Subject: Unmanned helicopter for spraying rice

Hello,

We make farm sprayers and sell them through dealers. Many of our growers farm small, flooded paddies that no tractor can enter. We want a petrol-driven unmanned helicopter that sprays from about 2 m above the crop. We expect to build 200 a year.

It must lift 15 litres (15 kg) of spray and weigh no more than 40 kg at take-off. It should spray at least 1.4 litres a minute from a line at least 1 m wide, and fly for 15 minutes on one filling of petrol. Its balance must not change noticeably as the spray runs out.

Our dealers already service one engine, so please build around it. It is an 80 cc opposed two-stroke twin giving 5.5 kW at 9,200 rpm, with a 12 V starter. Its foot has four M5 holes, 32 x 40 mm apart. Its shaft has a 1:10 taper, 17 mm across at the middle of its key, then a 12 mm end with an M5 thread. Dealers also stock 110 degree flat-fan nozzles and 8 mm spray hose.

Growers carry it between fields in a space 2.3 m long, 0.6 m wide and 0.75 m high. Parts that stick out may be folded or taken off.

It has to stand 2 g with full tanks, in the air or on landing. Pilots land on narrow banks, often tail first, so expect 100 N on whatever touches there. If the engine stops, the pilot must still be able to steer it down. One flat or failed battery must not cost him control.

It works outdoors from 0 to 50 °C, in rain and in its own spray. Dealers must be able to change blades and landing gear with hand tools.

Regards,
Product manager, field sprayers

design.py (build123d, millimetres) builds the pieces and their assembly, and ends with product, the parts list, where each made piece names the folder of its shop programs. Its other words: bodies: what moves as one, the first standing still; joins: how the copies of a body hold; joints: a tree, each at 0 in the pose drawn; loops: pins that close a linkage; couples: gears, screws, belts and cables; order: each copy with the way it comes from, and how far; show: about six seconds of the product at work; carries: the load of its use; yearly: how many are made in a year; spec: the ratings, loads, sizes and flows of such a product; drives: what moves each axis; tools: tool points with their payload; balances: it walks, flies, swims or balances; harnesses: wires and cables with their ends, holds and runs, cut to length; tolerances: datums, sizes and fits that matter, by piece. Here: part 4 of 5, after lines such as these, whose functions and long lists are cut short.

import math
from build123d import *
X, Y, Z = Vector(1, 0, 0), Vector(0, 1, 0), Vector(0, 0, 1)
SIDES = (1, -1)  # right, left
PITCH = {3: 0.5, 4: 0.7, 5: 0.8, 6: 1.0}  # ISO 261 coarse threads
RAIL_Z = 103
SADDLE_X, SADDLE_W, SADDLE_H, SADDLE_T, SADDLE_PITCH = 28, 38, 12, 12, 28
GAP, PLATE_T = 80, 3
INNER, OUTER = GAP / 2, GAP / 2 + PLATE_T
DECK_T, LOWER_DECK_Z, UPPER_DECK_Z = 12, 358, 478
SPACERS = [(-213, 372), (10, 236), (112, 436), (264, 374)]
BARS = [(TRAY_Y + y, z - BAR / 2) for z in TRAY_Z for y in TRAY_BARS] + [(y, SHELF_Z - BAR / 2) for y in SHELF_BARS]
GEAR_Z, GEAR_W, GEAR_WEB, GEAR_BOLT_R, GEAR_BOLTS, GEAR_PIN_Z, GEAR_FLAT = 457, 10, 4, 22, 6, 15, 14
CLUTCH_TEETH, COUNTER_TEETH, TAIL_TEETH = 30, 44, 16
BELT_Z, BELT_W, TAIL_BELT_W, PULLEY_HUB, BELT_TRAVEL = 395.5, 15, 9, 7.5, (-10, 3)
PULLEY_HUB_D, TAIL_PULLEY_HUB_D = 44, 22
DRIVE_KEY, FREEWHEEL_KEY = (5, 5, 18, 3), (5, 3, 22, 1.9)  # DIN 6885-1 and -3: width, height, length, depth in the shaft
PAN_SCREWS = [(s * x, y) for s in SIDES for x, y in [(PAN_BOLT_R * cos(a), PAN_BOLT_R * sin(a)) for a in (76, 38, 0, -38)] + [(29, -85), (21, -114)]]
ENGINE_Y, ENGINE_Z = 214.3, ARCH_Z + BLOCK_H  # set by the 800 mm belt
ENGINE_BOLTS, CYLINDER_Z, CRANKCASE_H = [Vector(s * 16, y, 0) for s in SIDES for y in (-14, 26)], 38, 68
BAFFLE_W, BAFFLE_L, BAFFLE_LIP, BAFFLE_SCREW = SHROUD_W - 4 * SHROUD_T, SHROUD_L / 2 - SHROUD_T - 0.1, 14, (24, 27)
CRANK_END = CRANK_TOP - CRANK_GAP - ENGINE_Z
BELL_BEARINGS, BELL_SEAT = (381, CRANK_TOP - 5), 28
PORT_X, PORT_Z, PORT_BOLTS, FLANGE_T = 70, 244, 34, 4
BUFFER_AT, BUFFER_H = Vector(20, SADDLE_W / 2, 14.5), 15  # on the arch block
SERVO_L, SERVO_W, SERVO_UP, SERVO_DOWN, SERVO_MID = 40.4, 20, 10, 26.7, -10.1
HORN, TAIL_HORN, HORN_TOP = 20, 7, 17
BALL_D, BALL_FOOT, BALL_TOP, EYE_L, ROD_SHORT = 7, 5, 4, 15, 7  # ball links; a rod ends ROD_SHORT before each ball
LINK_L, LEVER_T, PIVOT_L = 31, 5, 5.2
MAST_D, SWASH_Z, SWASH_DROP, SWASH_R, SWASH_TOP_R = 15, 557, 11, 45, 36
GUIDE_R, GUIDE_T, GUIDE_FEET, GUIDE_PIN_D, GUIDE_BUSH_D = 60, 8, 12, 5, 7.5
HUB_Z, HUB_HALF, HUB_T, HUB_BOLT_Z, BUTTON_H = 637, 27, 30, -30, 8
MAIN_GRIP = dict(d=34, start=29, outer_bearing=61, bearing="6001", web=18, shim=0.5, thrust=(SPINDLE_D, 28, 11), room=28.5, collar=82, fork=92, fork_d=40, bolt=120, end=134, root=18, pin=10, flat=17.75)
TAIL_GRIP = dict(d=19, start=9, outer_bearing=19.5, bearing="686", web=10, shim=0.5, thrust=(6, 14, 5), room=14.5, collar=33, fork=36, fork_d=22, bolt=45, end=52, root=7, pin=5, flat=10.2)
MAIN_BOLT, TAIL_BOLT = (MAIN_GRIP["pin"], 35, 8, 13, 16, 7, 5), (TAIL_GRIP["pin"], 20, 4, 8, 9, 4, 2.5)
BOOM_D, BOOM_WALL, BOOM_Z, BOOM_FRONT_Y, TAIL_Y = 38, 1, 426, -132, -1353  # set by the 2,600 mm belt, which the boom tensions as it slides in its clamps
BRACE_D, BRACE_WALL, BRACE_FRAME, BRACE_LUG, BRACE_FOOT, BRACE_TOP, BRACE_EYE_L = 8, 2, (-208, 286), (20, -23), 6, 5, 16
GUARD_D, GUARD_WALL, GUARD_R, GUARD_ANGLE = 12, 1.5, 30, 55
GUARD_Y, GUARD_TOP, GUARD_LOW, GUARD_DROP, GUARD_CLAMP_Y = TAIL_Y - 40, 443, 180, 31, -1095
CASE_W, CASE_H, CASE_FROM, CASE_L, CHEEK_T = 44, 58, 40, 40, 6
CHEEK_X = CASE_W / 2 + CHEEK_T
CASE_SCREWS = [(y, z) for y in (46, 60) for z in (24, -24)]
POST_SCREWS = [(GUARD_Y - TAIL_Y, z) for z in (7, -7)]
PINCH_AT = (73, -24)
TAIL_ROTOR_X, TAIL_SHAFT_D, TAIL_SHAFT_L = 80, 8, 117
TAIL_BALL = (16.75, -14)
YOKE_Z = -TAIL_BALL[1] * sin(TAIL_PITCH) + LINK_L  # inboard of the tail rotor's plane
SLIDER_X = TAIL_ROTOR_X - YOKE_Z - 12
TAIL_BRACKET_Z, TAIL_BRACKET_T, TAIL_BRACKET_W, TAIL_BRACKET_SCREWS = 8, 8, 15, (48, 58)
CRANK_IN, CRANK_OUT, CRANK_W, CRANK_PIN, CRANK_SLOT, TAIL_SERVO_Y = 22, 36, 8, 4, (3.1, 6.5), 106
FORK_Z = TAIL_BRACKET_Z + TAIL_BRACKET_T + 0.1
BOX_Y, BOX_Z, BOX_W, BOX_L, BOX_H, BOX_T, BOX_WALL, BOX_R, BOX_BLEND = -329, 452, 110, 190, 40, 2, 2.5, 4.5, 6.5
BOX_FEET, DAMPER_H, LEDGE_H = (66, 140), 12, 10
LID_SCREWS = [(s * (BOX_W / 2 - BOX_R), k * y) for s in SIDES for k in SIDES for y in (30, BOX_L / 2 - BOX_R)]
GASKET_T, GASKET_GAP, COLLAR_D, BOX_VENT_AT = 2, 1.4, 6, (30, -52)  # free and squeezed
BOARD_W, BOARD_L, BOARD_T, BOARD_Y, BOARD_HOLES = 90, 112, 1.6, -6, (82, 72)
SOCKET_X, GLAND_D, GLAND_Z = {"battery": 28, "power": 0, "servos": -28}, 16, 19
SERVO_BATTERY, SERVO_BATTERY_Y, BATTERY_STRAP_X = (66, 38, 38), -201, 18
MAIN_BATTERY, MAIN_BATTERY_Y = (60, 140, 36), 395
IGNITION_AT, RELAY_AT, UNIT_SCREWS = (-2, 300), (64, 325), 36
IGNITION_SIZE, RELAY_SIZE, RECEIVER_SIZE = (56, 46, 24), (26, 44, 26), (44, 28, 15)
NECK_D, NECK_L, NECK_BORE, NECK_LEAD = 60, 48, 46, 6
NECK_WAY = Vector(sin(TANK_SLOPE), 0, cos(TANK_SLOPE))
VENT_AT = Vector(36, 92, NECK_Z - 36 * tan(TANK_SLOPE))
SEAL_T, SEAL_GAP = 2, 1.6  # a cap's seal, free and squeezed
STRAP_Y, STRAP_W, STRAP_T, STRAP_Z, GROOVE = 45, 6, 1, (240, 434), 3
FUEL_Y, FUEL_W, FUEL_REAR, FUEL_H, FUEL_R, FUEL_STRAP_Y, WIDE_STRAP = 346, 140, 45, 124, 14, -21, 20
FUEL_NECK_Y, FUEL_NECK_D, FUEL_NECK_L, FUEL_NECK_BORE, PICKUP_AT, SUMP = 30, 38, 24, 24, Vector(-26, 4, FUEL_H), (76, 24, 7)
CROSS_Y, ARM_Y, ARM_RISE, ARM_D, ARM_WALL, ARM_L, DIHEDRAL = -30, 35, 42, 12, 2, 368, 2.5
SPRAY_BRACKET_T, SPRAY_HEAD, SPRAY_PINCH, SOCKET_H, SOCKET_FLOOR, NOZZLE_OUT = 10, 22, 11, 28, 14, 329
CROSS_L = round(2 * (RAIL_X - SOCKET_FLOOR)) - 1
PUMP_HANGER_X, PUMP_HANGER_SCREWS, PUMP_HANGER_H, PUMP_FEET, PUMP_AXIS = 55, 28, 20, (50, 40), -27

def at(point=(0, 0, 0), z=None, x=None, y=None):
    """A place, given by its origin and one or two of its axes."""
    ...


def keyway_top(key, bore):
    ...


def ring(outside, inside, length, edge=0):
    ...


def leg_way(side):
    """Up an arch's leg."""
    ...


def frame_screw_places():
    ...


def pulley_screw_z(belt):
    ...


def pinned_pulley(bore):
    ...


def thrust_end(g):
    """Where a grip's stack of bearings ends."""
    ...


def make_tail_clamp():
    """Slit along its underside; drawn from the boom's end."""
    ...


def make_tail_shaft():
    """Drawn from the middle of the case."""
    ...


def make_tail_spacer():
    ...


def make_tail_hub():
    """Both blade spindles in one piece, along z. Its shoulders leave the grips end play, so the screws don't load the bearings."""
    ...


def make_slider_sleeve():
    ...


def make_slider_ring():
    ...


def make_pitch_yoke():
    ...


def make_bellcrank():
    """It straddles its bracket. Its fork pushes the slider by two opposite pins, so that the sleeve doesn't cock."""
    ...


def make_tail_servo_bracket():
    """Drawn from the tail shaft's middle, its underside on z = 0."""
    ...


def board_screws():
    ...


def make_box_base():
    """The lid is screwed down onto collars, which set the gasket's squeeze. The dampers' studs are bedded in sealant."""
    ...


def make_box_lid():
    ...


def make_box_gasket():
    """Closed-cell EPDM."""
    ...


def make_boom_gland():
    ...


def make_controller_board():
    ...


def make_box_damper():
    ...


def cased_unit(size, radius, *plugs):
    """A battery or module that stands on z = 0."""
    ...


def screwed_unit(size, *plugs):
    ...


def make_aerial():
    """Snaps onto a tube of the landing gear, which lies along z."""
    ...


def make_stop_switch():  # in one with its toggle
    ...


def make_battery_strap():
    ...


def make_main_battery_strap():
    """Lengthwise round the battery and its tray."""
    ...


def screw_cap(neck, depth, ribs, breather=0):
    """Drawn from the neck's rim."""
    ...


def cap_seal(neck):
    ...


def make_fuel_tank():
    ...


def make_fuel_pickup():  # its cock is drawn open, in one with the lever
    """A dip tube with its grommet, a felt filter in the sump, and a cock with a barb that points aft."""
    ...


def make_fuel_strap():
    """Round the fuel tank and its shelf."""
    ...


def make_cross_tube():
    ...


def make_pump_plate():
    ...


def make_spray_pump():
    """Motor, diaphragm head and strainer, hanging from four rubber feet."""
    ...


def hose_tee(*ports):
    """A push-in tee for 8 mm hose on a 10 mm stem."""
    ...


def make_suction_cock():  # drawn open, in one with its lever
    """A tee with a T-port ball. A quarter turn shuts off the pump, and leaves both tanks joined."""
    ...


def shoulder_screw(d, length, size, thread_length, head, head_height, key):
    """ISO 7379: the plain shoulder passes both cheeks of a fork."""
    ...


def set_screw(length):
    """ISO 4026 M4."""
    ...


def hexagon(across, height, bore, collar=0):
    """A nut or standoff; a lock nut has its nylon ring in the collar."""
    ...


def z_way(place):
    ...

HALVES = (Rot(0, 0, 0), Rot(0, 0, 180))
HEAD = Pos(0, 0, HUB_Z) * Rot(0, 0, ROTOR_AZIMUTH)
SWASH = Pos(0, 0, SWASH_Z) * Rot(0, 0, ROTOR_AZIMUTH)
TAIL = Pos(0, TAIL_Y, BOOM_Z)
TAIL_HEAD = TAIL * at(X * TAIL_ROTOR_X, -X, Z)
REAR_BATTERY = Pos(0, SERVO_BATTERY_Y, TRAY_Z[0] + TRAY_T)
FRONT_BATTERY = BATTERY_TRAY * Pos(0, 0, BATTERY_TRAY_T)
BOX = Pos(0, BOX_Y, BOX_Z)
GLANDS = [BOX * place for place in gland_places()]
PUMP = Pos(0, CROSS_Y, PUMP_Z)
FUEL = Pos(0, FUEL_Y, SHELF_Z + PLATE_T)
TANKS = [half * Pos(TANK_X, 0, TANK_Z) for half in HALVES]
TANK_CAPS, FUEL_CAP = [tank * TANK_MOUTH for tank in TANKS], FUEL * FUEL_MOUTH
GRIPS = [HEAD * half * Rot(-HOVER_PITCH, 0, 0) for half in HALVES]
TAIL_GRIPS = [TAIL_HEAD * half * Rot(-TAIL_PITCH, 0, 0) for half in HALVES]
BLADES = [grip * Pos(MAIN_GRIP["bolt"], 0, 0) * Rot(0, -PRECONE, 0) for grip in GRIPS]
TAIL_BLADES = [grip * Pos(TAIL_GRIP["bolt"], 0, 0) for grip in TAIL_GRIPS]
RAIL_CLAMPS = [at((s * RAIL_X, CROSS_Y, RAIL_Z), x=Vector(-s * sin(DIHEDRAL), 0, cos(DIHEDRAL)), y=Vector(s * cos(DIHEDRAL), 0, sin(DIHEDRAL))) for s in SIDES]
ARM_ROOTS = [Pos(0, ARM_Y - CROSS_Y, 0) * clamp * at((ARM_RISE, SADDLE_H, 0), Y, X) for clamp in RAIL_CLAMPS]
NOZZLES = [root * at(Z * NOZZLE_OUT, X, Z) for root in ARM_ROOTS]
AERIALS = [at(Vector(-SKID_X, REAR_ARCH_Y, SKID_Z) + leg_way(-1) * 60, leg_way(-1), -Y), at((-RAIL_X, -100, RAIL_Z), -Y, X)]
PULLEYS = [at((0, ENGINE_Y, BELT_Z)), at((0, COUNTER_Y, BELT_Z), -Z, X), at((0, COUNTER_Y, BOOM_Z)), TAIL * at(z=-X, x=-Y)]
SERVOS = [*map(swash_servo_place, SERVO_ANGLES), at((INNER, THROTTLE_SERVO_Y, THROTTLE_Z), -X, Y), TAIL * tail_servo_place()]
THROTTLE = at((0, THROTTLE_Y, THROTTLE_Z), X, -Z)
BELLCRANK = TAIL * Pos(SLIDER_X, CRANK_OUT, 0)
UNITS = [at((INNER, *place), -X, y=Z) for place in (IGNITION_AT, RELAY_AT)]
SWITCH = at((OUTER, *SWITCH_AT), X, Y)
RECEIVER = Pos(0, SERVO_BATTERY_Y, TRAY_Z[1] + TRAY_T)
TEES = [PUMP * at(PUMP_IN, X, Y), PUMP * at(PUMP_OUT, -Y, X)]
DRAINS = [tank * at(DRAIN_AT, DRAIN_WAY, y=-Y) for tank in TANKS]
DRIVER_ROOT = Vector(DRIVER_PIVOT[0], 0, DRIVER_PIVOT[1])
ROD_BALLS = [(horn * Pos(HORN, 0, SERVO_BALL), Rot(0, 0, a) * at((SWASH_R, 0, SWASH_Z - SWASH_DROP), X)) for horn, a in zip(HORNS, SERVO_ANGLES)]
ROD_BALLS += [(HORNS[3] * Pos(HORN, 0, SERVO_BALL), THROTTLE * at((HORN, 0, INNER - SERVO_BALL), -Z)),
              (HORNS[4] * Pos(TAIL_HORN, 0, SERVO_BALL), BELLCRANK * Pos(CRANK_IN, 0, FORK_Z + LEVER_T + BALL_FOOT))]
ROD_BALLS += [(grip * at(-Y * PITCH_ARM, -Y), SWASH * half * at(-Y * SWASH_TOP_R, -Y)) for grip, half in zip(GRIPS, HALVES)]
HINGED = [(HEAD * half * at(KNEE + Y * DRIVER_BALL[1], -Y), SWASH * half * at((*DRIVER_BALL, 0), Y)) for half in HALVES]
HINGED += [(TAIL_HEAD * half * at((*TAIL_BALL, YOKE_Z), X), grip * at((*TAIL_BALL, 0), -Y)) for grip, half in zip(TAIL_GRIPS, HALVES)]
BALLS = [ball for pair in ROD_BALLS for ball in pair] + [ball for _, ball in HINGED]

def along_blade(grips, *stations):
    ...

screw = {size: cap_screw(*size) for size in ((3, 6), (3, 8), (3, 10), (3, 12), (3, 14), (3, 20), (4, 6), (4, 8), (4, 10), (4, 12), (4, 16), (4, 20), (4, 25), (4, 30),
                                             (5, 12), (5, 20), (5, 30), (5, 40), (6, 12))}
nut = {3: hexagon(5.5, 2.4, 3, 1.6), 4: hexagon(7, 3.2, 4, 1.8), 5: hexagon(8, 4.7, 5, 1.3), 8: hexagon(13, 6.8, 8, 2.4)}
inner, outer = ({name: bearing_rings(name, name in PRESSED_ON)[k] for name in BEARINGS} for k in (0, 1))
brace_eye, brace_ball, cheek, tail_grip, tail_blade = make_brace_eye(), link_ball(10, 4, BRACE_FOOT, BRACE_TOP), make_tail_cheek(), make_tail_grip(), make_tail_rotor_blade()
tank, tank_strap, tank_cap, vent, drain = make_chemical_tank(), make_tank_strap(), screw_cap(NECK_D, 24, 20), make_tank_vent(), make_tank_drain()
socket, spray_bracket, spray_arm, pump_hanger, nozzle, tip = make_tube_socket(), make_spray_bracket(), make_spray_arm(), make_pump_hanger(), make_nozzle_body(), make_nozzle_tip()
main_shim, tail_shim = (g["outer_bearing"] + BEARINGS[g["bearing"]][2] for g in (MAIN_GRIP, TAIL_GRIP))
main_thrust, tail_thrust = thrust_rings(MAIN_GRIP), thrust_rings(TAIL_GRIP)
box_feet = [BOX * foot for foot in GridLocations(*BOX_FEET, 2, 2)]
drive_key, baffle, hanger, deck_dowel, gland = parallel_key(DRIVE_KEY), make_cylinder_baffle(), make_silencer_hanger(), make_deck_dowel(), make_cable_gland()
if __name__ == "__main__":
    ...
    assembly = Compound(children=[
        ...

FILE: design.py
        at((0, GUARD_Y - GUARD_D / 2 - 5, BOOM_Z), -Y) * set_screw(5),  # Set screw-1
        at((0, GUARD_CLAMP_Y, BOOM_Z - GUARD_DROP - GUARD_D / 2 - 5), -Z) * set_screw(5),  # Set screw-2

        TAIL * Pos(0, CASE_FROM, 0) * make_tail_clamp(),  # Tail clamp-1
        TAIL * at((-CASE_W / 2, *PINCH_AT), -X) * screw[4, 30],  # Pinch screw-1
        *[TAIL * at(X * s * CASE_W / 2, s * X, Y) * cheek for s in SIDES],  # Tail cheek
        *[TAIL * at((s * CHEEK_X, y, z), s * X) * screw[3, 12] for group in (CASE_SCREWS, POST_SCREWS) for s in SIDES for y, z in group],  # Cheek screw
        *[TAIL * at(X * s * CASE_W / 2, s * X) * inner["688"] for s in SIDES],  # Tail bearing inner
        *[TAIL * at(X * s * CASE_W / 2, s * X) * outer["688"] for s in SIDES],  # Tail bearing outer
        TAIL * at(z=X, x=-Y) * make_tail_shaft(),  # Tail shaft-1
        PULLEYS[3] * pinned_pulley(TAIL_SHAFT_D),  # Tail pulley-1
        *[TAIL * at(X * x, X) * make_tail_spacer() for x in (-CASE_W / 2, CASE_W / 2 - 2 * PULLEY_HUB, CASE_W / 2 - PULLEY_HUB)],  # Tail spacer
        TAIL * at(X * (SLIDER_X - 3.5), X) * make_slider_sleeve(),  # Slider sleeve-1
        TAIL * at(X * (SLIDER_X - 2.5), X) * inner["6800"],  # Slider bearing inner-1
        TAIL * at(X * (SLIDER_X - 2.5), X) * outer["6800"],  # Slider bearing outer-1
        TAIL * at(X * SLIDER_X, X, Z) * make_slider_ring(),  # Slider ring-1
        *[TAIL * at((SLIDER_X, 0, s * 9.8), s * Z) * ring(3, 0, 12, 0.3) for s in SIDES],  # Slider pin
        TAIL_HEAD * Pos(0, 0, YOKE_Z) * make_pitch_yoke(),  # Pitch yoke-1

        TAIL * Pos(0, 0, TAIL_BRACKET_Z) * make_tail_servo_bracket(),  # Tail servo bracket-1
        *[TAIL * at((CHEEK_X + TAIL_BRACKET_W, y, TAIL_BRACKET_Z + TAIL_BRACKET_T / 2), X) * screw[3, 20] for y in TAIL_BRACKET_SCREWS],  # Tail bracket screw
        BELLCRANK * make_bellcrank(),  # Bellcrank-1
        BELLCRANK * at(Z * (FORK_Z + LEVER_T), -Z) * ring(CRANK_PIN, 0, 22, 0.3),  # Bellcrank pin-1
        TAIL_HEAD * at(z=X, x=Z) * make_tail_hub(),  # Tail hub-1
        TAIL_HEAD * at(-Y * 8, Y) * ring(3, 0, 16, 0.3),  # Tail hub pin-1
        *[place * tail_grip for place in along_blade(TAIL_GRIPS, 0)],  # Tail grip
        *[place * inner["686"] for place in along_blade(TAIL_GRIPS, TAIL_GRIP["start"], TAIL_GRIP["outer_bearing"])],  # Tail grip bearing inner
        *[place * outer["686"] for place in along_blade(TAIL_GRIPS, TAIL_GRIP["start"], TAIL_GRIP["outer_bearing"])],  # Tail grip bearing outer
        *[place * ring(14, 10, TAIL_GRIP["shim"]) for place in along_blade(TAIL_GRIPS, tail_shim)],  # Tail grip shim
        *[place * tail_thrust[0] for place in along_blade(TAIL_GRIPS, tail_shim + TAIL_GRIP["shim"])],  # Tail grip thrust washer
        *[place * Rot(180, 0, 0) * tail_thrust[1] for place in along_blade(TAIL_GRIPS, thrust_end(TAIL_GRIP))],  # Tail grip thrust race
        *[place * ring(12, 4.3, 1) for place in along_blade(TAIL_GRIPS, thrust_end(TAIL_GRIP))],  # Tail grip washer
        *[place * screw[4, 8] for place in along_blade(TAIL_GRIPS, thrust_end(TAIL_GRIP) + 1)],  # Tail grip screw
        *[place * tail_blade for place in TAIL_BLADES],  # Tail rotor blade
        *[place * Pos(0, 0, TAIL_GRIP["flat"]) * shoulder_screw(*TAIL_BOLT) for place in TAIL_BLADES],  # Tail blade bolt
        *[place * at(-Z * TAIL_GRIP["flat"], -Z) * ring(9, 4.3, 0.8) for place in TAIL_BLADES],  # Tail blade washer
        *[place * at(-Z * (TAIL_GRIP["flat"] + 0.8), -Z) * nut[4] for place in TAIL_BLADES],  # Tail blade nut

        *[foot * Pos(0, 0, -DAMPER_H) * make_box_damper() for foot in box_feet],  # Box damper
        BOX * make_box_base(),  # Box base-1
        *[foot * Pos(0, 0, BOX_T) * nut[3] for foot in box_feet],  # Damper nut
        BOX * Pos(*BOX_VENT_AT, BOX_T) * ring(12, 0, 0.4),  # Box vent-1
        *[place * gland for place in GLANDS[:3]],  # Cable gland
        GLANDS[3] * make_boom_gland(),  # Boom gland-1
        *[place * Pos(0, 0, -BOX_WALL - 5) * hexagon(22, 5, GLAND_D) for place in GLANDS],  # Gland nut
        BOX * Pos(0, BOARD_Y, LEDGE_H) * make_controller_board(),  # Controller board-1
        *[BOX * Pos(x, y, LEDGE_H + BOARD_T) * screw[3, 6] for x, y in board_screws()],  # Board screw
        BOX * Pos(0, 0, BOX_H - GASKET_GAP) * make_box_gasket(),  # Box gasket-1
        BOX * Pos(0, 0, BOX_H) * make_box_lid(),  # Box lid-1
        *[BOX * Pos(x, y, BOX_H + BOX_T) * screw[3, 8] for x, y in LID_SCREWS],  # Lid screw
        REAR_BATTERY * cased_unit(SERVO_BATTERY, 4, "servo battery"),  # Servo battery-1
        *[REAR_BATTERY * at(X * s * BATTERY_STRAP_X, X, Y) * make_battery_strap() for s in SIDES],  # Battery strap
        FRONT_BATTERY * cased_unit(MAIN_BATTERY, 4, "start", "feed"),  # Main battery-1
        FRONT_BATTERY * at(z=X, x=Y) * make_main_battery_strap(),  # Main battery strap-1
        RECEIVER * cased_unit(RECEIVER_SIZE, 2, "receiver"),  # Receiver-1
        *[place * make_aerial() for place in AERIALS],  # Aerial
        UNITS[0] * screwed_unit(IGNITION_SIZE, "ignition", "sensor"),  # Ignition module-1
        UNITS[1] * screwed_unit(RELAY_SIZE, "coil"),  # Starter relay-1
        *[place * at((0, s * UNIT_SCREWS / 2, -PLATE_T), -Z) * screw[3, 10] for place in UNITS for s in SIDES],  # Module screw
        SWITCH * make_stop_switch(),  # Ignition stop switch-1
        SWITCH * hexagon(8, 1.6, 6),  # Switch nut-1

        FUEL * make_fuel_tank(),  # Fuel tank-1
        FUEL_CAP * screw_cap(FUEL_NECK_D, 20, 14, breather=1),  # Fuel cap-1
        FUEL_CAP * Pos(0, 0, SEAL_GAP - SEAL_T) * cap_seal(FUEL_NECK_D),  # Fuel cap seal-1
        FUEL * Pos(PICKUP_AT) * make_fuel_pickup(),  # Fuel pickup-1
        FUEL * at(Y * FUEL_STRAP_Y, -Y, X) * make_fuel_strap(),  # Fuel strap-1
        *[place * tank for place in TANKS],  # Chemical tank
        *[place * tank_cap for place in TANK_CAPS],  # Tank cap
        *[place * Pos(0, 0, SEAL_GAP - SEAL_T) * cap_seal(NECK_D) for place in TANK_CAPS],  # Tank cap seal
        *[place * at(VENT_AT, NECK_WAY) * vent for place in TANKS],  # Tank vent
        *[place * drain for place in DRAINS],  # Tank drain
        *[place * at(Y * s * STRAP_Y, -Y, X) * tank_strap for place in TANKS for s in SIDES],  # Tank strap
        *[place * Rot(180, 0, 0) * socket for place in RAIL_CLAMPS],  # Tube socket
        at((-CROSS_L / 2, CROSS_Y, RAIL_Z), X) * make_cross_tube(),  # Cross tube-1
        *[at((place * Pos(0, SADDLE_H + SPRAY_BRACKET_T / 2, 0)).position, x=Y, y=place.x_axis.direction) * spray_bracket for place in RAIL_CLAMPS],  # Spray bracket
        *[place * at((s * SADDLE_PITCH / 2, SADDLE_H + SPRAY_BRACKET_T, 0), Y) * screw[4, 30] for place in RAIL_CLAMPS for s in SIDES],  # Rail screw
        *[place * spray_arm for place in ARM_ROOTS],  # Spray arm
        *[Pos(0, SPRAY_PINCH, 0) * place * at((SPRAY_HEAD / 2, 0, SPRAY_BRACKET_T / 2), X) * screw[4, 20] for place in ARM_ROOTS],  # Spray arm screw
        *[place * nozzle for place in NOZZLES],  # Nozzle body
        *[place * tip for place in NOZZLES],  # Nozzle tip
        *[at((s * PUMP_HANGER_X, CROSS_Y, RAIL_Z), X, Y) * pump_hanger for s in SIDES],  # Pump hanger
        PUMP * make_pump_plate(),  # Pump plate-1
        PUMP * make_spray_pump(),  # Spray pump-1
        *[PUMP * place * Pos(0, 0, PLATE_T) * screw[4, 10] for place in GridLocations(*PUMP_FEET, 2, 2)],  # Pump screw
        *[PUMP * place * at(z=-Z) * screw[4, 10] for place in GridLocations(2 * PUMP_HANGER_X, PUMP_HANGER_SCREWS, 2, 2)],  # Pump screw
        TEES[0] * make_suction_cock(),  # Suction cock-1
        TEES[1] * hose_tee(X, -X),  # Delivery tee-1
    ])


# ---------------------------------------------------------------- Product

def c(name, first=1, last=None):
    """Copies by number: c("Saddle", 1, 4)."""
    return [f"{name}-{k}" for k in range(first, (last or first) + 1)]


def one(*names, k=1):
    return [f"{name}-{k}" for name in names]


def two(*names):
    return one(*names) + one(*names, k=2)


def rings(name, k=1):
    return one(f"{name} inner", f"{name} outer", k=k)


def thread(d, start, end, male=False, pitch=None):
    return {"male": male, "d": d, "pitch": pitch or PITCH[d], "from": list(start), "to": list(end)}


ALU, STRONG, SHEET, STAINLESS, SHAFT = "aluminium 6061-T6", "aluminium 7075-T6", "aluminium 5052-H32", "stainless steel 304", "hardened shaft steel"
SILVER, BLACK, WHITE, GREY = "aluminium", "#1c1c1e anodised aluminium", "#f0f0f0 paint", "#cfd2dc paint"
MADE = [
    (ALU, WHITE, ["Skid arch", "Skid runner", "Skid rail", "Tail guard"]),
    (ALU, SILVER, ["Saddle", "Arch block", "Engine mount", "Side plate", "Lower deck", "Upper deck", "Cross bar", "Equipment tray", "Nose shelf", "Tank cradle",
                   "Oil pan", "Bell spacer", "Pulley spacer", "Tail boom", "Boom cradle", "Guard clamp", "Brace clamp", "Box bracket", "Boom cap", "Antenna post",
                   "Boom brace", "Guard post", "Tail clamp", "Tail cheek", "Tail spacer", "Slider ring", "Tail servo bracket", "Tube socket", "Spray bracket"]),
    (ALU, BLACK, ["Servo bracket", "Cross tube", "Pump hanger", "Pump plate"]),
    (ALU, "#b08d57 anodised aluminium", ["Frame spacer", "Head button"]),
    (STRONG, SILVER, ["Clutch bell", "Gear hub", "Turning ring", "Hinged link", "Pitch yoke", "Bellcrank", "Tail grip", "Cooling fan"]),
    (STRONG, BLACK, ["Fixed ring", "Driver arm", "Rotor hub", "Main grip", "Pitch arm", "Spray arm"]),
    (STAINLESS, "stainless steel", ["Exhaust flange", "Right header", "Left header", "Inlet cone", "Silencer barrel", "Outlet cone", "Outlet pipe",
                                    "Swash rod", "Throttle rod", "Tail rod", "Pitch rod", "Guide pin", "Silencer hanger", "Spindle shim"]),
    (SHAFT, "chrome", ["Mast", "Tail shaft"]),
    ("alloy steel 42CrMo4", "nickel", ["Clutch", "Tail hub"]),
    ("case-hardening steel 16MnCr5", "blackened steel", ["Countershaft"]),
    ("alloy steel 42CrMo4", "blackened steel", ["Main gear", "Spindle"]),
    ("free-cutting steel 11SMnPb30", "zinc steel", ["Trim weight"]),
    ("acetal (POM)", "white plastic", ["Swash guide", "Guide bush"]),
    ("phenolic laminate", "#6b4a2b plastic", ["Clutch liner"]),
    ("phosphor bronze", "bronze", ["Slider sleeve", "Swash sleeve"]),
    (SHEET, SILVER, ["Fan shroud", "Cylinder baffle"]),
    (SHEET, BLACK, ["Battery tray"]),
    (ALU, GREY, ["Box base"]),
    (SHEET, GREY, ["Box lid"]),
    ("foam", "black rubber", ["Box gasket"]),
    ("HDPE", "#ebe6e8 plastic", ["Chemical tank", "Fuel tank"]),
    ("FR4", "green", ["Controller board"]),
]
FASTENERS = {  # screws of class 12.9
    "ISO4762 M3x6": ["Board screw", "Shroud screw"], "ISO4762 M3x8": ["Lid screw"], "ISO4762 M3x10": ["Servo screw", "Module screw", "Pan screw"], "ISO4762 M3x12": ["Cheek screw"],
    "ISO4762 M3x14": ["Link screw"], "ISO4762 M3x20": ["Tail bracket screw"], "ISO4762 M4x6": ["Hanger screw"], "ISO4762 M4x8": ["Tail grip screw"],
    "ISO4762 M4x10": ["Frame screw", "Tray screw", "Cradle screw", "Baffle screw", "Gear screw", "Antenna screw", "Pump screw", "Button screw"],
    "ISO4762 M4x12": ["Flange screw", "Battery tray screw"], "ISO4762 M4x16": ["Pitch arm screw"],
    "ISO4762 M4x20": ["Saddle screw", "Deck screw", "Brace screw", "Spray arm screw"], "ISO4762 M4x25": ["Boom cap screw"], "ISO4762 M4x30": ["Pinch screw", "Rail screw"],
    "ISO4762 M5x12": ["Crank screw"], "ISO4762 M5x20": ["Engine screw"], "ISO4762 M5x30": ["Gear cross bolt"], "ISO4762 M5x40": ["Hub bolt"],
    "ISO4762 M6x12": ["Grip screw"], "ISO4026 M4x5": ["Set screw"], "ISO4026 M4x6": ["Clutch pulley screw"],
    "ISO10511 M3": ["Servo nut", "Damper nut"], "ISO10511 M4": ["Brace nut", "Battery tray nut", "Tail blade nut"], "ISO7040 M5": ["Hub nut"], "ISO7040 M8": ["Main blade nut"],
    "ISO7089 M4": ["Hanger washer", "Tail blade washer"], "ISO7089 M8": ["Main blade washer"], "ROD M3x14": ["Link stud"], "ROD M3x20": ["Guide stud"], "ROD M4x35": ["Post stud"],
    "ISO2338 3x10": ["Pan dowel"], "ISO2338 3x12": ["Slider pin"], "ISO2338 3x16": ["Tail hub pin"], "ISO2338 3x22": ["Pulley pin"], "ISO2338 4x22": ["Bellcrank pin"], "CLINCH M3": ["Clinch nut"],
}
LOCKING = {name: " with thread lock" for names in FASTENERS.values() for name in names if name.endswith(("screw", "stud", "cross bolt"))}
LOCKING |= {"Flange screw": "", "Link stud": "", "Post stud": " with nylon patch", "Antenna screw": " with nylon patch"}  # thread lock burns on the exhaust, and crazes plastics
BALL_BEARINGS = {"Bell bearing": "6801", "Countershaft bearing": "6001", "Lower mast bearing": "6001", "Upper mast bearing": "6002", "Swash bearing": "6807",
                 "Grip bearing": MAIN_GRIP["bearing"], "Tail bearing": "688", "Slider bearing": "6800", "Tail grip bearing": "686"}


def unit(name, material, finish, grams, *threads, **more):
    return {"bought": name, "material": material, "finish": finish, "grams": grams, **({"threads": list(threads)} if threads else {}), **more}


def pulley_unit(teeth, belt, bore, grams, *threads):
    return unit(f"timing pulley HTD 5M, {teeth} teeth, {belt} mm belt, finished bore {bore}", "aluminium", SILVER, grams, *threads)


def blade_bolt_unit(d, length, size, thread_length, pitch, grams):
    return unit(f"shoulder screw {d} x {length}, M{size}, 12.9", "steel", "zinc steel", grams, thread(size, (0, 0, -length), (0, 0, -length - thread_length), True, pitch))


TWIN = "two-stroke petrol motor (aero engine), 80 cc opposed twin, 5.5 kW at 9200 rpm, with carburettor, 12 V starter and Hall speed sensor"
HV_SERVO = "brushless servo, standard size, 7.4 V, 4 N m, splashproof, with potentiometer"
FAST_SERVO = "brushless tail servo, standard size, 7.4 V, 2 N m, splashproof, with potentiometer"
CARBON_BLADE = "carbon rotor blade 995 x 80 with nose weight and steel root bush, root 18, hole 10, for 1700 rpm, of a matched pair"
PLAIN_BEARING = "spherical plain bearing GE17C, 17 x 30 x 14, PTFE lined"
NOZZLE = "anti-drip nozzle with boom clamp and push-in port for 8 mm hose, 110 degree flat fan, 0.8 l/min at 2.3 bar"
CAP, BREATHER_CAP = "screw cap 63 x 6 with seal", "fuel cap 41 x 6 with seal and breather"
UNITS_BOUGHT = {
    "Engine": unit(TWIN, "aluminium", SILVER, 2700,
                   *[thread(5, bolt, bolt + Z * 13) for bolt in ENGINE_BOLTS],
                   *[thread(4, (s * PORT_X + k * PORT_BOLTS / 2, 0, PORT_Z - ENGINE_Z), (s * PORT_X + k * PORT_BOLTS / 2, 0, PORT_Z - ENGINE_Z + 10)) for s in SIDES for k in SIDES],
                   *[thread(4, p.position + Z * CRANKCASE_H, p.position + Z * (CRANKCASE_H - 11)) for p in GridLocations(2 * BAFFLE_SCREW[0], 2 * BAFFLE_SCREW[1], 2, 2)]),
    "Crankshaft": unit(TWIN, "steel", "steel", 260, thread(5, (0, 0, CRANK_END), (0, 0, CRANK_END - 13))),
    "Throttle lever": unit(TWIN, "brass", "brass", 12, thread(3, (HORN, 0, INNER - HORN_TOP), (HORN, 0, INNER - HORN_TOP + LEVER_T))),
    "Runner plug": unit("round tube plug for 18 x 2 tube", "LDPE", "black plastic", 2),  # its ribs are left out
    "Window grommet": unit("edge grommet for 3 mm plate, 226 long", "silicone", "black rubber", 3),
    "Hose grommet": unit("grommet for an 18 mm hole in 3 mm plate, bore 13", "rubber FKM", "black rubber", 1.3),
    "Flange washer": unit("wedge-lock washer pair M4, 4.4 x 7.6 x 1.8", "steel", "zinc steel", 0.4),
    "Engine washer": unit("large washer ISO 7093 M5", "stainless steel", "stainless steel", 1.5),
    "Deck dowel": unit("dowel pin with internal thread ISO 8735 6 m6 x 16", "stainless steel", "stainless steel", 3),
    "Drive key": unit("parallel key DIN 6885 A 5x5x18", "steel C45", "steel", 3.3),
    "Freewheel key": unit("low parallel key DIN 6885-3 A 5x3x22", "steel C45", "steel", 2.5),
    "Mast seal": unit("rotary shaft seal DIN 3760 A 15 x 26 x 7", "rubber FKM", "black rubber", 4),
    "Countershaft seal": unit("rotary shaft seal DIN 3760 A 17 x 30 x 7", "rubber FKM", "black rubber", 5),
    "Breather plug": unit("breather and filler plug M6 with membrane", "brass", "brass", 6, thread(6, (0, 0, 0), (0, 0, -7), True)),
    "Hanger buffer": unit("silicone rubber buffer 15 x 15, M4 stud and tapped hole", "silicone", "black rubber", 6,
                          thread(4, (0, 0, 0), (0, 0, -10), True), thread(4, (0, 0, BUFFER_H), (0, 0, BUFFER_H - 5))),
    "Silencer clamp": unit("worm-drive hose clamp DIN 3017, 40 to 60, band 9 wide", "stainless steel", "stainless steel", 18),
    "Main rotor blade": unit(CARBON_BLADE, "carbon fibre", "#d9cfb8 paint", 240),
    "Nose strip": unit(CARBON_BLADE, "stainless steel", "stainless steel", 188),
    "Tail rotor blade": unit("carbon tail rotor blade 156 x 38 with root bush, root 7, hole 5, for 7500 rpm, of a matched pair", "carbon fibre", WHITE, 12),
    "Main blade bolt": blade_bolt_unit(*MAIN_BOLT[:4], 1.25, 36),
    "Tail blade bolt": blade_bolt_unit(*TAIL_BOLT[:4], 0.7, 5.5),
    "Clutch key": unit("parallel key DIN 6885 B 4x4x18", "steel C45", "steel", 2.3),
    "Crank washer": unit("thick washer 5.3 x 15 x 3, 300 HV", "steel", "zinc steel", 3.6),
    "Grip washer": unit("thick washer 6.4 x 20 x 3, 300 HV", "steel", "zinc steel", 6.6),
    "Tail grip washer": unit("large washer ISO 7093 M4, 300 HV", "steel", "zinc steel", 0.8),
    "Clutch pulley": pulley_unit(CLUTCH_TEETH, BELT_W, "28 with keyway", 71,
                                 thread(4, (PULLEY_HUB_D / 2, 0, pulley_screw_z(BELT_W)), (keyway_top(DRIVE_KEY, BELL_SEAT), 0, pulley_screw_z(BELT_W)))),
    "Countershaft pulley": pulley_unit(COUNTER_TEETH, BELT_W, "35 N6 with shoulder", 160),
    "Tail drive pulley": pulley_unit(TAIL_TEETH, TAIL_BELT_W, "15 with pin hole", 14),
    "Tail pulley": pulley_unit(TAIL_TEETH, TAIL_BELT_W, "8 with pin hole", 21),
    "Drive belt": unit("timing belt HTD 5M, high-power grade, 15 wide, endless, 800 long, 160 teeth", "rubber", "black rubber", 41, flexible=True),
    "Tail belt": unit("timing belt HTD 5M, 9 wide, endless, 2600 long, 520 teeth", "rubber", "black rubber", 79, flexible=True),
    "Freewheel": unit("sprag freewheel with ball bearing CSK15P, 15 x 35 x 11, keyed bore, 17 N m, 34 peak", "steel", "steel", 60),
    "Servo": unit(HV_SERVO, "aluminium", "#6e1c2a anodised aluminium", 76),
    "Servo horn": unit(HV_SERVO, "aluminium", BLACK, 6, thread(3, (HORN, 0, HORN_TOP), (HORN, 0, HORN_TOP - LEVER_T))),
    "Tail servo": unit(FAST_SERVO, "aluminium", BLACK, 68),
    "Tail servo horn": unit(FAST_SERVO, "aluminium", SILVER, 5, thread(3, (TAIL_HORN, 0, HORN_TOP), (TAIL_HORN, 0, HORN_TOP - LEVER_T))),
    "Link ball": unit("ball link rod end M3, bore 3", "stainless steel", "stainless steel", 1),
    "Link eye": unit("ball link rod end M3, bore 3", "PA6-GF30", "black plastic", 0.5, thread(3, (EYE_L, 0, 0), (ROD_SHORT - 1, 0, 0))),
    "Brace ball": unit("male rod end M5, bore 4", "stainless steel", "stainless steel", 3),
    "Brace eye": unit("male rod end M5, bore 4", "aluminium", BLACK, 3, thread(5, (BRACE_EYE_L, 0, 0), (BRACE_EYE_L + 10, 0, 0), True)),
    "Pivot screw": unit("shoulder screw 4 x 5.2, M3", "stainless steel", "stainless steel", 1.5, thread(3, (0, 0, -PIVOT_L), (0, 0, -PIVOT_L - 4.5), True)),
    "Swash ball": unit(PLAIN_BEARING, "steel", "chrome", 23),
    "Swash race": unit(PLAIN_BEARING, "steel", "steel", 18),
    "Head damper": unit("rubber bush 12 x 22 x 8, 80 Shore A", "rubber NBR", "black rubber", 2.6),
    "Grip shim": unit("shim ring DIN 988 20 x 28 x 0.5", "steel", "steel", 1.2),
    "Tail grip shim": unit("shim ring 10 x 14 x 0.5", "steel", "steel", 0.3),
    "Grip thrust washer": unit("three-piece thrust bearing 12 x 28 x 11", "bearing steel", "steel", 13),
    "Grip thrust race": unit("three-piece thrust bearing 12 x 28 x 11", "bearing steel", "steel", 21),
    "Tail grip thrust washer": unit("grooved thrust ball bearing F6-14M, 6 x 14 x 5, 2.4 kN static, greased", "bearing steel", "steel", 1.2),
    "Tail grip thrust race": unit("grooved thrust ball bearing F6-14M, 6 x 14 x 5, 2.4 kN static, greased", "bearing steel", "steel", 2.3),
    "Satellite antenna": unit("GNSS antenna with receiver and compass, 5 to 9 V, 0.5 W", "ASA", "white plastic", 70),
    "Status lamp": unit("clip-on green LED status lamp, 7.4 V, 0.5 W", "PC", "#35e08a plastic", 5),
    "Box damper": unit("rubber buffer 10 x 12 with two M3 studs", "rubber NR", "black rubber", 2.5,
                       thread(3, (0, 0, 0), (0, 0, -6), True), thread(3, (0, 0, DAMPER_H), (0, 0, DAMPER_H + 7), True)),
    **{name: unit(f"cable gland M16 x 1.5, cable {span} mm, IP68", "PA6", "#c4c7cf plastic", 7, thread(GLAND_D, (0, 0, 0), (0, 0, -8), True, 1.5))
       for name, span in (("Cable gland", "5 to 10"), ("Boom gland", "2 to 7"))},
    "Gland nut": unit("gland lock nut M16 x 1.5", "PA6", "#c4c7cf plastic", 1.3, thread(GLAND_D, (0, 0, 0), (0, 0, 5), pitch=1.5)),
    "Box vent": unit("self-adhesive vent, oil-repellent acrylic membrane on nylon fleece, 12 across, IP67", "PA6", "white plastic", 0.1),
    "Aerial": unit("2.4 GHz dipole aerial with coax lead and clip for 18 mm tube", "PA6", "#d8d8d8 plastic", 3),
    "Servo battery": unit("lithium-ion battery 7.4 V 6 Ah in a hard case, 40 A cells, with protection, slow 25 A fuse and thermistor", "lithium cells", "#1f4fb4 plastic", 205),
    "Main battery": unit("lithium-ion starter battery 11.1 V 10 Ah in a hard case, with protection, 10 A fuse, slow 40 A starter fuse and thermistor", "lithium cells", "#22252b plastic", 660),
    "Receiver": unit("2.4 GHz diversity radio receiver and data link, S.Bus and telemetry, 7.4 V, 1 W", "ABS", "black plastic", 25),
    "Ignition module": unit("twin-cylinder CDI ignition module, 6 to 8.4 V, 1 A, with tacho output", "aluminium", SILVER, 165,
                            *[thread(3, (0, s * UNIT_SCREWS / 2, 0), (0, s * UNIT_SCREWS / 2, 8)) for s in SIDES]),
    "Starter relay": unit("starter relay, 12 V coil, 80 A", "PBT-GF30", "black plastic", 60, *[thread(3, (0, s * UNIT_SCREWS / 2, 0), (0, s * UNIT_SCREWS / 2, 8)) for s in SIDES]),
    "Ignition stop switch": unit("sealed toggle switch 30 V 5 A, 6 mm bush with nut", "steel", "#c0281e plastic", 6, thread(6, (0, 0, -PLATE_T), (0, 0, 5), True, 0.75)),
    "Switch nut": unit("panel nut M6 x 0.75", "stainless steel", "stainless steel", 0.4, thread(6, (0, 0, 0), (0, 0, 1.6), pitch=0.75)),
    "Battery strap": unit("hook-and-loop strap 10 x 200", "fabric", "#b8321e fabric", 3, flexible=True),
    "Main battery strap": unit("hook-and-loop strap 20 x 450", "fabric", "black fabric", 9, flexible=True),
    "Fuel strap": unit("hook-and-loop strap 20 x 600", "fabric", "black fabric", 12, flexible=True),
    "Tank strap": unit("polyester lashing strap 6 x 900", "fabric", "#a9a6ae fabric", 8, flexible=True),
    "Tank cap": unit(CAP, "HDPE", "#1552b0 plastic", 26),
    "Tank cap seal": unit(CAP, "rubber FKM", "black rubber", 5),
    "Fuel cap": unit(BREATHER_CAP, "HDPE", "black plastic", 14),
    "Fuel cap seal": unit(BREATHER_CAP, "rubber FKM", "black rubber", 3),
    "Fuel pickup": unit("fuel pickup with filter, cock, barb for 3 mm bore and FKM grommet, 8 mm hole", "brass", "brass", 34),
    "Tank vent": unit("tank vent valve with FKM grommet, 8 mm hole", "PP", "#f2c27a plastic", 4),
    "Tank drain": unit("tank outlet with FKM grommet, 12 mm hole, push-in port for 8 mm hose", "acetal (POM)", "#3b3f7a plastic", 9),
    "Nozzle body": unit(NOZZLE, "acetal (POM)", "black plastic", 42, thread(14, (0, 0, -44), (0, 0, -50), True, 1.5)),
    "Nozzle tip": unit(NOZZLE, "acetal (POM)", "#0c9068 plastic", 9, thread(14, (0, 0, -44), (0, 0, -50), pitch=1.5)),
    "Spray pump": unit("diaphragm pump 12 V 30 W, 1.6 l/min at 2.5 bar, with strainer and suppression", "PP", "black plastic", 420,
                       *[thread(4, p.position, p.position - Z * 9) for p in GridLocations(*PUMP_FEET, 2, 2)]),
    "Suction cock": unit("three-way cock with T-port, quarter turn, 10 mm stem, two push-in ports for 8 mm hose", "acetal (POM)", "#e8bb1c plastic", 18),
    "Delivery tee": unit("push-in branch tee for 8 mm hose, 10 mm stem", "acetal (POM)", "#3b3f7a plastic", 10),
}

BODIES = {
    "frame": one("Side plate"),
    "crank": one("Crankshaft", "Drive key", "Cooling fan", "Clutch key", "Clutch", "Bell spacer", "Crank washer", "Crank screw") + two("Bell bearing inner"),
    "bell": one("Clutch bell", "Clutch liner", "Clutch pulley", "Clutch pulley screw") + two("Bell bearing outer") + c("Drive key", 2),
    # The freewheel is drawn locked, as under power; in autorotation the shaft overruns its pulley
    "countershaft": one("Countershaft", "Countershaft pulley", "Freewheel key", "Tail drive pulley", "Pulley pin") + two("Countershaft bearing inner", "Pulley spacer", "Freewheel"),
    # The spindle rocks a little in its rubber dampers
    "main rotor": one("Mast", "Lower mast bearing inner", "Upper mast bearing inner", "Gear hub", "Main gear", "Gear cross bolt", "Rotor hub", "Hub bolt", "Hub nut",
                      "Head button", "Button screw", "Spindle") + c("Gear screw", 1, GEAR_BOLTS) + c("Grip bearing inner", 1, 4) + c("Pivot screw", 5, 6)
    + two("Head damper", "Spindle shim", "Grip thrust race", "Grip washer", "Grip screw"),
    "swash ball": one("Swash ball", "Swash sleeve"),
    "turning ring": one("Turning ring", "Swash race", "Swash bearing inner"),
    "fixed ring": one("Fixed ring", "Swash bearing outer", "Guide stud", "Guide pin"),
    "guide bush": one("Guide bush"),
    "throttle": one("Throttle lever"),
    "tail rotor": one("Tail shaft", "Tail pulley", "Tail hub", "Tail hub pin") + c("Pulley pin", 2) + c("Tail spacer", 1, 3) + c("Tail grip bearing inner", 1, 4)
    + two("Tail bearing inner", "Tail grip thrust race", "Tail grip washer", "Tail grip screw"),
    "tail slider": one("Slider sleeve", "Slider bearing inner", "Pitch yoke") + c("Pivot screw", 3, 4),
    "slider ring": one("Slider ring", "Slider bearing outer") + two("Slider pin"),
    "bellcrank": one("Bellcrank"),
    "throttle horn": c("Servo horn", 4),
    "tail horn": one("Tail servo horn"),
    "throttle rod": one("Throttle rod"),
    "tail rod": one("Tail rod"),
    "fuel cap": one("Fuel cap", "Fuel cap seal"),
}
for k in (1, 2, 3):
    BODIES |= {f"swash horn {k}": c("Servo horn", k), f"swash rod {k}": c("Swash rod", k)}
for k in (1, 2):
    BODIES |= {
        f"grip {k}": one("Main grip", "Grip shim", "Grip thrust washer", "Pitch arm", "Main blade bolt", "Main blade washer", "Main blade nut", k=k)
        + c("Grip bearing outer", 2 * k - 1, 2 * k) + c("Pitch arm screw", 2 * k - 1, 2 * k),
        f"blade {k}": one("Main rotor blade", "Nose strip", k=k),
        f"tank cap {k}": one("Tank cap", "Tank cap seal", k=k),
        f"pitch rod {k}": c("Pitch rod", k),
        f"driver arm {k}": one("Driver arm", "Pivot screw", k=k),
        f"driver link {k}": one("Hinged link", "Link stud", k=k),
        f"tail link {k}": one("Hinged link", "Link stud", k=k + 2),
        f"tail grip {k}": one("Tail grip", "Tail grip shim", "Tail grip thrust washer", "Tail rotor blade", "Tail blade bolt", "Tail blade washer", "Tail blade nut", k=k)
        + c("Tail grip bearing outer", 2 * k - 1, 2 * k),  # the blade can lag a little on its bolt
    }

# Each ball link, in the order of BALLS: the body that carries the ball, and the rod that its eye belongs to
BALL_LINKS = [(body, f"swash rod {k}") for k in (1, 2, 3) for body in (f"swash horn {k}", "fixed ring")]
BALL_LINKS += [("throttle horn", "throttle rod"), ("throttle", "throttle rod"), ("tail horn", "tail rod"), ("bellcrank", "tail rod")]
BALL_LINKS += [(body, f"pitch rod {k}") for k in (1, 2) for body in (f"grip {k}", "turning ring")]
BALL_LINKS += [("turning ring", f"driver link {k}") for k in (1, 2)] + [(f"tail grip {k}", f"tail link {k}") for k in (1, 2)]


def link_screw(k):
    """The guide pin holds the second ball in place of a screw."""
    return [] if k == 2 else c("Link screw", max(k - 1, 1))


for k, (carrier, rod) in enumerate(BALL_LINKS, 1):
    BODIES[carrier] += c("Link ball", k) + link_screw(k)
    BODIES[rod] += c("Link eye", k)


def joint(name, on, moves, place, kind="hinge", **more):
    return {"name": name, "type": kind, "on": on, "moves": moves, "at": place.position, "axis": z_way(place), **more}


JOINTS = [
    joint("main rotor", "frame", "main rotor", at(Z * UPPER_DECK_Z, -Z)),
    joint("countershaft", "frame", "countershaft", PULLEYS[2]),
    joint("clutch bell", "frame", "bell", Pos(0, ENGINE_Y, BELT_Z)),
    joint("crank", "frame", "crank", Pos(0, ENGINE_Y, ENGINE_Z + 60)),
    joint("tail rotor", "frame", "tail rotor", TAIL * at(z=X)),
    *[joint(f"swash servo {k}", "frame", f"swash horn {k}", SERVOS[k - 1] * Pos(0, 0, SERVO_UP), range=[-40, 40]) for k in (1, 2, 3)],  # pitch -3 to 12, with 8 of cyclic each way
    joint("throttle servo", "frame", "throttle horn", SERVOS[3] * Pos(0, 0, SERVO_UP), range=[-37.5, 37.5]),
    joint("tail servo", "frame", "tail horn", SERVOS[4] * Pos(0, 0, SERVO_UP), range=[-17, 33]),  # tail pitch 20 each way
    joint("throttle", "frame", "throttle", THROTTLE),
    joint("collective", "main rotor", "swash ball", SWASH, "slide"),
    joint("cyclic", "swash ball", "turning ring", SWASH, "ball"),
    joint("swash bearing", "turning ring", "fixed ring", SWASH * Pos(0, 0, -SWASH_DROP)),
    joint("guide bush", "fixed ring", "guide bush", BALLS[1] * Pos(0, 0, GUIDE_R - SWASH_R), "slide"),
    joint("bellcrank", "frame", "bellcrank", BELLCRANK),
    joint("tail slider", "tail rotor", "tail slider", TAIL * at(X * SLIDER_X, X), "slide"),
    joint("slider bearing", "tail slider", "slider ring", TAIL * at(X * SLIDER_X, X)),
    *[joint(cap, "frame", cap, place, "screw", pitch=NECK_LEAD, range=[0, 1080], comes_out=True) for cap, place in zip(("fuel cap", "tank cap 1", "tank cap 2"), (FUEL_CAP, *TANK_CAPS))],
]
for k in (1, 2):
    JOINTS += [
        joint(f"blade pitch {k}", "main rotor", f"grip {k}", GRIPS[k - 1] * at(X * MAIN_GRIP["outer_bearing"], -X)),
        joint(f"blade fold {k}", f"grip {k}", f"blade {k}", BLADES[k - 1], range=[-100, 100], holds_by=c("Main grip", k) + c("Main rotor blade", k)),
        joint(f"driver arm {k}", "main rotor", f"driver arm {k}", HEAD * HALVES[k - 1] * at(DRIVER_ROOT + Y * (HUB_T + LEVER_T) / 2, Y)),
        joint(f"driver link {k}", f"driver arm {k}", f"driver link {k}", HINGED[k - 1][0]),
        joint(f"tail pitch {k}", "tail rotor", f"tail grip {k}", TAIL_GRIPS[k - 1] * at(X * TAIL_BALL[0], -X)),
        joint(f"tail link {k}", "tail slider", f"tail link {k}", HINGED[k + 1][0]),
    ]
LOOPS = [
    {"between": ["frame", "guide bush"], "type": "slot", "at": [0, -GUIDE_R, SWASH_Z - SWASH_DROP], "axis": Y, "along": Z},
    {"between": ["bellcrank", "slider ring"], "type": "slot", "at": (BELLCRANK * Pos(0, -CRANK_OUT, FORK_Z + LEVER_T / 2)).position, "axis": Z, "along": Y},
]
for k, (carrier, rod) in enumerate(BALL_LINKS):
    if k < 2 * len(ROD_BALLS) and k % 2 == 0:
        JOINTS.append(joint(rod, carrier, rod, BALLS[k], "ball"))
    else:
        LOOPS.append({"between": [rod, carrier], "type": "ball", "at": BALLS[k].position, "axis": z_way(BALLS[k])})

JOINS = [[f"Skid arch-{a}", tube, "weld"] for a in (1, 2) for tube in two("Skid runner", "Skid rail")]  # TIG
JOINS += [[*pair, "press"] for pair in (
    one("Upper mast bearing outer", "Upper deck"), ["Countershaft bearing outer-2", "Upper deck-1"], one("Mast seal", "Oil pan"), one("Countershaft seal", "Oil pan"),
    one("Tail hub pin", "Tail hub"), one("Bellcrank pin", "Tail servo bracket"), one("Pulley pin", "Tail drive pulley"), ["Pulley pin-2", "Tail pulley-1"],
    one("Lower mast bearing inner", "Mast"), one("Countershaft bearing inner", "Countershaft"), ["Countershaft bearing inner-2", "Countershaft-1"])]
JOINS += [[dowel, deck, "press"] for dowel, deck in zip(c("Deck dowel", 1, 8), 2 * one("Lower deck", "Lower deck", "Upper deck", "Upper deck"))]
JOINS += [[*one(tee, "Spray pump"), "press"] for tee in ("Suction cock", "Delivery tee")]  # the collet and O-ring of a push-in port hold each stem
JOINS += [[*one(*pair), "glue"] for pair in (  # retaining compound
    ("Swash race", "Turning ring"), ("Swash bearing inner", "Turning ring"), ("Swash bearing outer", "Fixed ring"),
    ("Slider bearing outer", "Slider ring"), ("Slider bearing inner", "Slider sleeve"), ("Slider sleeve", "Pitch yoke"),
    ("Swash sleeve", "Swash ball"), ("Clutch pulley", "Clutch bell"))]
JOINS += [[*one("Fuel pickup", "Fuel tank"), "snap"], [*one("Aerial", "Skid arch"), "snap"], [*one("Aerial", "Skid rail", k=2), "snap"], [*one("Box vent", "Box base"), "glue"]]

JOINS += [[*one("Clutch liner", "Clutch bell"), "glue"], ["Receiver-1", "Equipment tray-2", "glue"]]  # hot-cured epoxy; foam tape
JOINS += [[*one(band, held), "tie"] for band, pair in (("Main battery strap", ("Main battery", "Battery tray")), ("Fuel strap", ("Fuel tank", "Nose shelf"))) for held in pair]
JOINS += [[cap, "Tail boom-1", "clamp"] for cap in c("Boom cap", 1, 6) + c("Tail clamp")]
JOINS += [[f"Saddle-{k}", tube, "clamp"] for k, tube in enumerate(2 * c("Skid arch") + 2 * c("Skid arch", 2), 1)]  # the rail screws draw the last two saddles onto the rails
JOINS += [["Status lamp-1", "Boom brace-2", "clamp"], ["Hose grommet-1", "Side plate-2", "snap"]]
for k, header_name in ((1, "Right header-1"), (2, "Left header-1")):
    exhaust = [f"Exhaust flange-{k}", header_name, *one("Inlet cone", "Silencer barrel", "Outlet cone", "Outlet pipe", k=k)]
    JOINS += [[a, b, "weld"] for a, b in zip(exhaust, exhaust[1:])]  # TIG; exhaust paste seals the flange
    JOINS += [[*one("Nose strip", "Main rotor blade", k=k), "glue"], [*one("Window grommet", "Side plate", k=k), "snap"]]
    JOINS += [[*one(*pair, k=k), "press"] for pair in (("Runner plug", "Skid runner"), ("Tail bearing outer", "Tail cheek"))]
    JOINS += [[*one(fitting, "Chemical tank", k=k), "snap"] for fitting in ("Tank vent", "Tank drain")]
    JOINS += [[f"Bell bearing outer-{k}", "Clutch bell-1", "press"], [f"Tube socket-{k}", "Cross tube-1", "glue"], [f"Pump hanger-{k}", "Cross tube-1", "glue"],
              [*one("Spray bracket", "Spray arm", k=k), "clamp"], [*one("Nozzle body", "Spray arm", k=k), "clamp"]]
    JOINS += [[f"{part}-{k}", f"{seat}-1", "press"] for part, seat in (("Freewheel", "Countershaft pulley"), ("Slider pin", "Slider ring"), ("Pan dowel", "Oil pan"))]
    JOINS += [[f"Freewheel-{k}", "Countershaft pulley-1", "glue"], [f"Tail bearing inner-{k}", "Tail shaft-1", "glue"]]  # retaining compound
    JOINS += [[*one("Silencer clamp", held, k=k), "clamp"] for held in ("Silencer barrel", "Silencer hanger")]
    JOINS += [[f"Battery strap-{k}", held, "tie"] for held in one("Servo battery", "Equipment tray")]  # strapped
    for n in (2 * k - 1, 2 * k):
        JOINS += [[f"Grip bearing outer-{n}", f"Main grip-{k}", "press"], [f"Tail grip bearing outer-{n}", f"Tail grip-{k}", "press"]]
        JOINS += [[f"Clinch nut-{n}", f"Cylinder baffle-{k}", "press"]]
        JOINS += [[f"Tank strap-{n}", held, "tie"] for held in one("Chemical tank", "Side plate", k=k)]


def put(copies, way=None, travel=40):
    copies = [copies] if isinstance(copies, str) else copies
    return {"put": copies} if way is None else {"put": copies, "from": way, "travel": travel}


def screwed_on(cap, place):
    return put(cap, z_way(place), 30) | {"lead": NECK_LEAD, "at": place.position}


def laid_on(copies, how):
    return {"put": copies, "in_place": how}


def group(name, *steps):
    return {"group": name, "steps": list(steps)}


def rod_steps(name, rod, first):
    """A rod gets both its ball links, and is screwed on."""
    a, b = BALLS[first - 1], BALLS[first]
    along = (b.position - a.position).normalized()
    return [group(name, put(rod), put(one("Link eye", "Link ball", k=first), -along, 15), put(one("Link eye", "Link ball", k=first + 1), along, 15)),
            put("@" + name, (z_way(a) + z_way(b)).normalized(), 30),
            *[put(link_screw(k), z_way(BALLS[k - 1]), 16) for k in (first, first + 1) if link_screw(k)]]


def hinged_steps(name, k):
    """A hinged link gets its stud and ball link."""
    pivot, end = HINGED[k - 1]
    along = (end.position - pivot.position).normalized()
    return group(name, put(c("Hinged link", k)), put(c("Link stud", k), along, 15), put(one("Link eye", "Link ball", k=2 * len(ROD_BALLS) + k), along, 15))


def grip_steps(name, part, k, place, *extra):
    """A grip with its two bearings; then, on its spindle, shim, thrust bearing, washer and screw."""
    out = place.x_axis.direction
    built = group(f"{part.lower()} {k}", put(c(part, k)), put(rings(f"{name} bearing", 2 * k - 1), -out, 15), put(rings(f"{name} bearing", 2 * k), out, 80), *extra)
    return built, [put(f"@{part.lower()} {k}", out, 60), put(c(f"{name} shim", k), out, 80), put(one(f"{name} thrust washer", f"{name} thrust race", k=k), out, 80),
                   put(c(f"{name} washer", k), out, 80), put(c(f"{name} screw", k), out, 80)]


def blade_steps(rotor, k, place):
    """A blade is bolted into its grip."""
    up, blade = z_way(place), BODIES[f"blade {k}"] if rotor == "Main" else c("Tail rotor blade", k)
    return [put(blade, place.x_axis.direction, 60), put(c(f"{rotor} blade bolt", k), up, 60), put(c(f"{rotor} blade washer", k), -up, 20), put(c(f"{rotor} blade nut", k), -up, 20)]


HEAD_X, HEAD_Y = HEAD.x_axis.direction, HEAD.y_axis.direction
PER_PLATE = len(frame_screw_places())
BOTH = ((1, 1), (2, -1))
MAIN_GRIP_STEPS = [grip_steps("Grip", "Main grip", k, g, put(c("Pitch arm", k), -g.y_axis.direction), put(c("Pitch arm screw", 2 * k - 1, 2 * k), -g.y_axis.direction)) for k, g in enumerate(GRIPS, 1)]
TAIL_GRIP_STEPS = [grip_steps("Tail grip", "Tail grip", k, g) for k, g in enumerate(TAIL_GRIPS, 1)]
ORDER = [
    group("landing gear", put("Skid arch-1"), put(two("Skid rail"), Y), put("Skid arch-2", Y), *[put(c("Skid runner", k), -leg_way(s), 100) for k, s in BOTH]),
    put("@landing gear"), put(two("Runner plug"), -Y),
    put("Arch block-1", Z), put(c("Saddle", 1, 2), -Z), put(c("Saddle screw", 1, 4), -Z),
    *[put(two(part), Y) for part in ("Hanger buffer", "Silencer hanger", "Hanger washer", "Hanger screw")],
    group("bell", put("Clutch bell-1"), put("Clutch liner-1", -Z), put(rings("Bell bearing"), -Z), put("Bell spacer-1", Z), put(rings("Bell bearing", 2), Z),
          put("Drive key-2", X, 30), put("Clutch pulley-1", Z), put("Clutch pulley screw-1", X)),
    *[group(f"baffle {k}", put(c("Cylinder baffle", k)), put(c("Clinch nut", 2 * k - 1, 2 * k), -s * Y, 10)) for k, s in BOTH],
    group("engine", put(one("Engine", "Crankshaft", "Throttle lever")), put("Engine mount-1", -Z), put(c("Engine washer", 1, 4), -Z), put(c("Engine screw", 1, 4), -Z),
          put("@baffle 1", Z, 160), put("@baffle 2", Z, 160), put(c("Baffle screw", 1, 4), Z), put("Drive key-1", X, 10), put("Cooling fan-1", Z, 110),
          put("Fan shroud-1", Z, 130), put(c("Shroud screw", 1, 2), Y), put(c("Shroud screw", 3, 4), -Y),
          put("Clutch key-1", X, 10), put("Clutch-1", Z, 70), put("@bell", Z, 60), put("Crank washer-1", Z), put("Crank screw-1", Z)),
    put("@engine", Z), put(c("Saddle", 3, 4), -Z), put(c("Saddle screw", 5, 8), -Z),
    group("left side", put("Side plate-2"), put(["Window grommet-2", "Hose grommet-1"], -X), put(c("Tank cradle", 3, 4), -X), put(c("Cradle screw", 5, 8), X)),
    put("@left side", -X, 120),
    put("Lower deck-1", X), put(c("Frame spacer", 1, len(SPACERS)) + c("Cross bar", 1, len(BARS)) + two("Boom cradle") + c("Trim weight"), X),
    put(c("Deck dowel", 5, 6), -X, 20), put(c("Frame screw", PER_PLATE + 1, 2 * PER_PLATE - 4), -X, 14),
    group("mast", put("Gear hub-1"), put("Main gear-1", -Z), put(c("Gear screw", 1, GEAR_BOLTS), Z), put("Mast-1", Z, 130), put("Gear cross bolt-1", HEAD_Y, 100)),
    group("oil pan", put("Oil pan-1"), put(one("Mast seal", "Countershaft seal"), Z), put(two("Pan dowel"), Z)),
    group("freewheel", put("Countershaft pulley-1"), put("Freewheel-1", Z), put("Freewheel-2", Z)),
    group("gearbox", put("Upper deck-1"), put(rings("Upper mast bearing"), -Z), put(rings("Countershaft bearing", 2), -Z),
          *[step for k in (1, 2, 3) for step in (
              group(f"swash rod {k}", put(c("Swash rod", k)), put(one("Link eye", "Link ball", k=2 * k - 1), -Z, 15), put(one("Link eye", "Link ball", k=2 * k), Z, 15)),
              group(f"servo {k}", put(c("Servo bracket", k)), put(one("Servo", "Servo horn", k=k), Z), put(c("Servo screw", 4 * k - 3, 4 * k), z_way(SERVOS[k - 1])),
                    put(f"@swash rod {k}", z_way(SERVOS[k - 1])), put(link_screw(2 * k - 1), z_way(SERVOS[k - 1]))),
              put(f"@servo {k}", Z), put(c("Deck screw", 2 * k - 1, 2 * k), -Z))],
          put("Swash guide-1", Z), put(c("Deck screw", 7, 8), -Z), put("@mast", -Z, 150), put("Countershaft-1", -Z, 30),
          put("@oil pan", -Z, 120), put(c("Pan screw", 1, len(PAN_SCREWS)), -Z), put("Breather plug-1", Z),
          put("Tail drive pulley-1", -Z, 90), put("Pulley pin-1", X), put("Pulley spacer-1", -Z, 70), put("Freewheel key-1", X, 10), put("@freewheel", -Z, 60),
          put("Pulley spacer-2", -Z), put(rings("Countershaft bearing"), -Z), put(rings("Lower mast bearing"), -Z)),
    # The gearbox goes down through the loops of both belts.
    put("@gearbox", Z, 170), laid_on(c("Drive belt"), "threaded"), laid_on(c("Tail belt"), "threaded"),
    put(c("Deck dowel", 7, 8), -X, 20), put(c("Frame screw", 2 * PER_PLATE - 3, 2 * PER_PLATE), -X, 14),
    group("right side", put("Side plate-1"), put("Window grommet-1", X), put(one("Ignition module", "Starter relay"), -X), put(c("Module screw", 1, 4), X),
          put(two("Tank cradle"), X), put(c("Cradle screw", 1, 4), -X), put(one("Servo", "Servo horn", k=4), -X),
          put(c("Servo screw", 13, 16), -X), put(c("Servo nut", 1, 4), X), put("Ignition stop switch-1", -X), put("Switch nut-1", X)),
    put("@right side", X, 120), put(c("Deck dowel", 1, 4), X, 20), put(c("Frame screw", 1, PER_PLATE), X, 14),
